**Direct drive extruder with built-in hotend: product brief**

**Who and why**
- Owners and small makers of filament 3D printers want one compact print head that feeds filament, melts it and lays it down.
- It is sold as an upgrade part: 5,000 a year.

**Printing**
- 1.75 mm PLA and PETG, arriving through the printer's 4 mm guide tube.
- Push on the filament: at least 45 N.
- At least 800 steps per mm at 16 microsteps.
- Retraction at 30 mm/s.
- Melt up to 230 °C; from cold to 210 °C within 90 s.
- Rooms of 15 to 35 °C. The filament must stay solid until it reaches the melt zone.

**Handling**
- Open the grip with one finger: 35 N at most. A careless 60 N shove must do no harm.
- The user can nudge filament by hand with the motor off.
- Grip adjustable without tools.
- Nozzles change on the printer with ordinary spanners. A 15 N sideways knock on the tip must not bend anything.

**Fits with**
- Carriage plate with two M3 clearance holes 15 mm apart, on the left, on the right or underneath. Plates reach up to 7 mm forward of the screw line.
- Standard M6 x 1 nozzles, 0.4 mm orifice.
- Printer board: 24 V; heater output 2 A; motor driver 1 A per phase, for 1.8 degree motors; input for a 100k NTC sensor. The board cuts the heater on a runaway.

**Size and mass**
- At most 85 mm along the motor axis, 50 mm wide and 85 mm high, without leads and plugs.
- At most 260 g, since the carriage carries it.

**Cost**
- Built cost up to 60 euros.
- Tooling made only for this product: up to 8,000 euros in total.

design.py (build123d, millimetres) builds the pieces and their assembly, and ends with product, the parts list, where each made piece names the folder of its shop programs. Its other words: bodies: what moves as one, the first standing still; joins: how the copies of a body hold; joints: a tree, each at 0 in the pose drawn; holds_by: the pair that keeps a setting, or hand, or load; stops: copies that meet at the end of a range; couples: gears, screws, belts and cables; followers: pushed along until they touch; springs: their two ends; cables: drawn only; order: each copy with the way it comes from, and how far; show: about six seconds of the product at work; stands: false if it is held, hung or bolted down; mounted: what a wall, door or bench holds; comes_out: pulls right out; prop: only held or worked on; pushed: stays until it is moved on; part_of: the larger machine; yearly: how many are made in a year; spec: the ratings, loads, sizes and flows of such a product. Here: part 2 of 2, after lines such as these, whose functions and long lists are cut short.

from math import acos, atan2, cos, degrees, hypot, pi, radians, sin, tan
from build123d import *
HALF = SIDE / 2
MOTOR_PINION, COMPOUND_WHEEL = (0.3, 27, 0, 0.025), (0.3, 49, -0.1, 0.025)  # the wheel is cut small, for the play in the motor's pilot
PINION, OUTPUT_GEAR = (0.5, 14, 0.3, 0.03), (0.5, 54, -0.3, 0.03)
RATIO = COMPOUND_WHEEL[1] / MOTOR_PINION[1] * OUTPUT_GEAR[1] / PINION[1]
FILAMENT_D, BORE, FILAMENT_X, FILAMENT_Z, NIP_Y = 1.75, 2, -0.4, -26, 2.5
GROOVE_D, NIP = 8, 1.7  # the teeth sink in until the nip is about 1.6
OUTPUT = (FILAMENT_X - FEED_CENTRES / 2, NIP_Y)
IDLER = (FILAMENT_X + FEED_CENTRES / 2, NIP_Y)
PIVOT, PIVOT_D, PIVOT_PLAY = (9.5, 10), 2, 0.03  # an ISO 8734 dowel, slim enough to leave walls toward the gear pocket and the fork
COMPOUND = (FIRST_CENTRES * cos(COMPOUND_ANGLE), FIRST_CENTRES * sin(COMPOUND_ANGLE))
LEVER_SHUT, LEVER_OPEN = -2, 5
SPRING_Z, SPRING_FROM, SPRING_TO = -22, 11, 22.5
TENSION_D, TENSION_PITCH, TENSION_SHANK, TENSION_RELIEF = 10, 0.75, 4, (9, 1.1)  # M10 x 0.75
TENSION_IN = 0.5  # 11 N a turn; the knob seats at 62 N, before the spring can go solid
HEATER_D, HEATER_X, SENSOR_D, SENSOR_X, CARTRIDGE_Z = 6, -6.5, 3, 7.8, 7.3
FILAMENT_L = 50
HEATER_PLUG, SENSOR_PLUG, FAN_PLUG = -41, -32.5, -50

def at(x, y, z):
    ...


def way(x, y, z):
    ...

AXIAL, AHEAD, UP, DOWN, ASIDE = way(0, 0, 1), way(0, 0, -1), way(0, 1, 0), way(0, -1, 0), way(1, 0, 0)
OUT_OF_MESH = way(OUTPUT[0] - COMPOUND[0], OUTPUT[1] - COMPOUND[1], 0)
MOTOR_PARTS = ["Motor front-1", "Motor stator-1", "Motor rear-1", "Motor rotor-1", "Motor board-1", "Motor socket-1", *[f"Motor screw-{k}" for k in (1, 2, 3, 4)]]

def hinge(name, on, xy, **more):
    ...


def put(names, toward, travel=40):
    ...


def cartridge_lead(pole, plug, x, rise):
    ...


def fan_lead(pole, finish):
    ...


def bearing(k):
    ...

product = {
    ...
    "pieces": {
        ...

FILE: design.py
        "Supply plug": {"bought": "2-way heater supply plug Micro-Fit 3.0, 24 V 5 A", "material": "PA6", "finish": "black plastic", "grams": 0.4},
        "Sensor plug": {"bought": "2-way wire-to-wire plug Molex SL 2.54", "material": "PA6", "finish": "black plastic", "grams": 0.2},
        "Fan plug": {"bought": "2-way fan supply plug JST SM 2.5, 24 V 3 A", "material": "PA6", "finish": "black plastic", "grams": 0.2},
        "Filament": {"bought": "PLA filament 1.75", "material": "PLA", "finish": "orange plastic", "grams": 0.15, "prop": True},
    },

    "bodies": {
        "frame": ["Gear housing-1"],
        "motor": ["Motor rotor-1", "Motor pinion-1"],
        "compound": ["Pinion shaft-1", "Compound wheel-1", "Bearing inner ring-1", "Bearing inner ring-2"],
        "output": ["Output shaft-1", "Output gear-1", "Feed wheel-1", "Bearing inner ring-3", "Bearing inner ring-4"],
        "lever": ["Lever-1", "Idler pin-1"],
        "idler": ["Feed wheel-2", "Needle cage-1"],
        "tension": ["Tension screw-1"],
        "fan": ["Fan rotor-1"],
        "filament": ["Filament-1"],
    },
    "joins": [[hub, shaft, "press"] for hub, shaft in [
        ("Motor pinion-1", "Motor rotor-1"), ("Compound wheel-1", "Pinion shaft-1"), ("Output gear-1", "Output shaft-1"), ("Feed wheel-1", "Output shaft-1"),
        ("Bearing inner ring-1", "Pinion shaft-1"), ("Bearing inner ring-2", "Pinion shaft-1"),
        ("Bearing inner ring-3", "Output shaft-1"), ("Bearing inner ring-4", "Output shaft-1"),
        ("Front body-1", "Pivot pin-1"), ("Lever-1", "Idler pin-1"), ("Front body-1", "Tube collet-1")]],

    "joints": [
        hinge("motor", "frame", (0, 0)),
        hinge("compound", "frame", COMPOUND),
        hinge("output", "frame", OUTPUT),
        # The lever opens with the filament in; only its shut stop needs the filament out
        hinge("lever", "frame", PIVOT, range=[LEVER_SHUT, LEVER_OPEN], after={"filament": FILAMENT_L}),
        hinge("idler", "lever", IDLER),
        {"name": "tension", "type": "screw", "on": "frame", "moves": "tension", "at": at(HALF, NIP_Y, SPRING_Z), "axis": ASIDE, "pitch": TENSION_PITCH,
         "range": [-360 * TENSION_IN / TENSION_PITCH, 360 * (TENSION_SHANK - TENSION_IN) / TENSION_PITCH], "comes_out": True, "holds_by": ["Tension screw-1", "Front body-1"]},
        hinge("fan", "frame", (0, 0)),
        {"name": "filament", "type": "slide", "on": "frame", "moves": "filament", "at": at(FILAMENT_X, NIP_Y, FILAMENT_Z), "axis": UP, "range": [0, FILAMENT_L], "comes_out": True},
    ],
    "stops": [{"joint": "lever", "at": angle, "between": ["Lever-1", "Front body-1"]} for angle in (LEVER_SHUT, LEVER_OPEN)],
    "couples": [
        {"follows": "compound", "drive": "motor", "ratio": -MOTOR_PINION[1] / COMPOUND_WHEEL[1], "between": ["Compound wheel-1", "Motor pinion-1"]},
        {"follows": "output", "drive": "compound", "ratio": -PINION[1] / OUTPUT_GEAR[1], "between": ["Output gear-1", "Pinion shaft-1"]},
    ],
    # The coupling teeth turn the idler 1:1 against the driven wheel, and roll it along that wheel as the lever swings
    "followers": [{"joint": "idler", "between": ["Feed wheel-2", "Feed wheel-1"], "pushed": True}],
    "springs": [{"copy": "Lever spring-1", "from": ["lever", at(SPRING_FROM, NIP_Y, SPRING_Z)], "to": ["tension", at(SPRING_TO, NIP_Y, SPRING_Z)]}],
    # The motor's socket and the three plugs, each of its own pattern, take the printer's harness
    "cables": [  # the fabric on the block's four leads is glass braid
        fan_lead(1, "red rubber"), fan_lead(2, "black rubber"),
        cartridge_lead(3, SENSOR_PLUG, SENSOR_X, 0.7), cartridge_lead(4, SENSOR_PLUG, SENSOR_X, -0.7),
        cartridge_lead(5, HEATER_PLUG, HEATER_X, 1.4), cartridge_lead(6, HEATER_PLUG, HEATER_X, -1.4),
    ],
    "order": [
        {"put": MOTOR_PARTS},
        put(["Motor pinion-1"], AHEAD),  # with the shaft's rear end on an anvil
        put(["Gear housing-1"], AHEAD),
        {"group": "compound gear", "steps": [{"put": ["Pinion shaft-1"]}, put(["Compound wheel-1"], AXIAL), put(bearing(1), AXIAL), put(bearing(2), AHEAD)]},
        {"group": "output", "steps": [  # the collar bears both pressings, not the journals
            {"put": ["Output shaft-1"]}, put(["Output gear-1"], AXIAL), put(["Feed wheel-1"], AHEAD), put(bearing(3), AXIAL), put(bearing(4), AHEAD)]},
        put(["@compound gear"], AHEAD),  # gears and needles are greased, the gripping teeth stay dry
        # The output gear passes the pinion shaft's front bearing 1 mm aside, then comes into line and slides into mesh
        {"put": ["@output"], "path": [list(Vector(heading) * mm) for heading, mm in ((AHEAD, 8), (OUT_OF_MESH, 1), (AHEAD, 30))]},
        {"group": "front", "steps": [
            {"put": ["Front body-1"]},
            put(["Pivot pin-1"], AXIAL),
            put(["Tube collet-1"], UP),
            {"group": "idler arm", "steps": [
                {"put": ["Lever-1"]},
                {"group": "idler", "steps": [{"put": ["Feed wheel-2"]}, put(["Needle cage-1"], AXIAL)]},
                put(["@idler"], way(-1, 0, 0)),
                put(["Idler pin-1"], AXIAL)]},
            put(["@idler arm"], AXIAL)]},
        put(["@front"], AHEAD),
        put(["Body screw-1", "Body screw-2"], AHEAD, 50),
        put(["Lever spring-1"], ASIDE),
        put(["Tension screw-1"], ASIDE),
        {"group": "hotend", "steps": [
            {"put": ["Heat break-1"]},
            put(["Liner-1"], UP),
            put(["Heater block-1"], DOWN),  # run on by hand, with the heat break held by its flats
            put(["Nozzle-1"], DOWN)]},  # it and the block's set screws are tightened again hot, with the block held by its flats
        put(["@hotend"], DOWN),  # with thermal paste on the shank
        put(["Heat break screw-1", "Heat break screw-2"], AHEAD),
        put(["Heater cartridge-1", "Thermistor-1"], AHEAD),
        put(["Heater screw-1", "Thermistor screw-1"], DOWN),
        put(["Fan frame-1", "Fan rotor-1"], AHEAD),
        put(["Fan guard-1"], AHEAD),
        put(["Fan screw-1", "Fan screw-2"], AHEAD),
        put(["Supply plug-1", "Sensor plug-1", "Fan plug-1"], UP),
        put(["Cable clip-1"], ASIDE),
        put(["Clip screw-1"], ASIDE),
        put(["Filament-1"], UP, 60),
    ],
    "show": [
        {"move": {"motor": 360 * RATIO, "filament": pi * GROOVE_D, "fan": 1440}, "seconds": 2, "steady": True},
        {"move": {"lever": LEVER_OPEN}, "seconds": 0.6},
        {"move": {"lever": 0}, "seconds": 0.6},
        {"move": {"motor": 0, "filament": 0, "fan": 3600}, "seconds": 3, "steady": True},
    ],
    # The printer's board holds the heat by the thermistor, cuts it on a runaway and carries the fuse
    "spec": {"volts": 24, "watts": 45, "grams": 230, "hot": {"Heater cartridge-1": 260},
             "work": [{"drive": "motor", "by": "motor", "out": "output", "travel": 360 / RATIO, "newtons": 50 * GROOVE_D / 2, "rated": 50}],  # 50 N on the filament
             "loads": [{"joint": "lever", "newtons": 70}, {"on": "Nozzle-1", "newtons": 75, "way": DOWN}, {"on": "Nozzle-1", "newtons": 15, "way": AXIAL}]},
    "stands": False, "mounted": ["Gear housing-1"], "part_of": "3D printer",
}
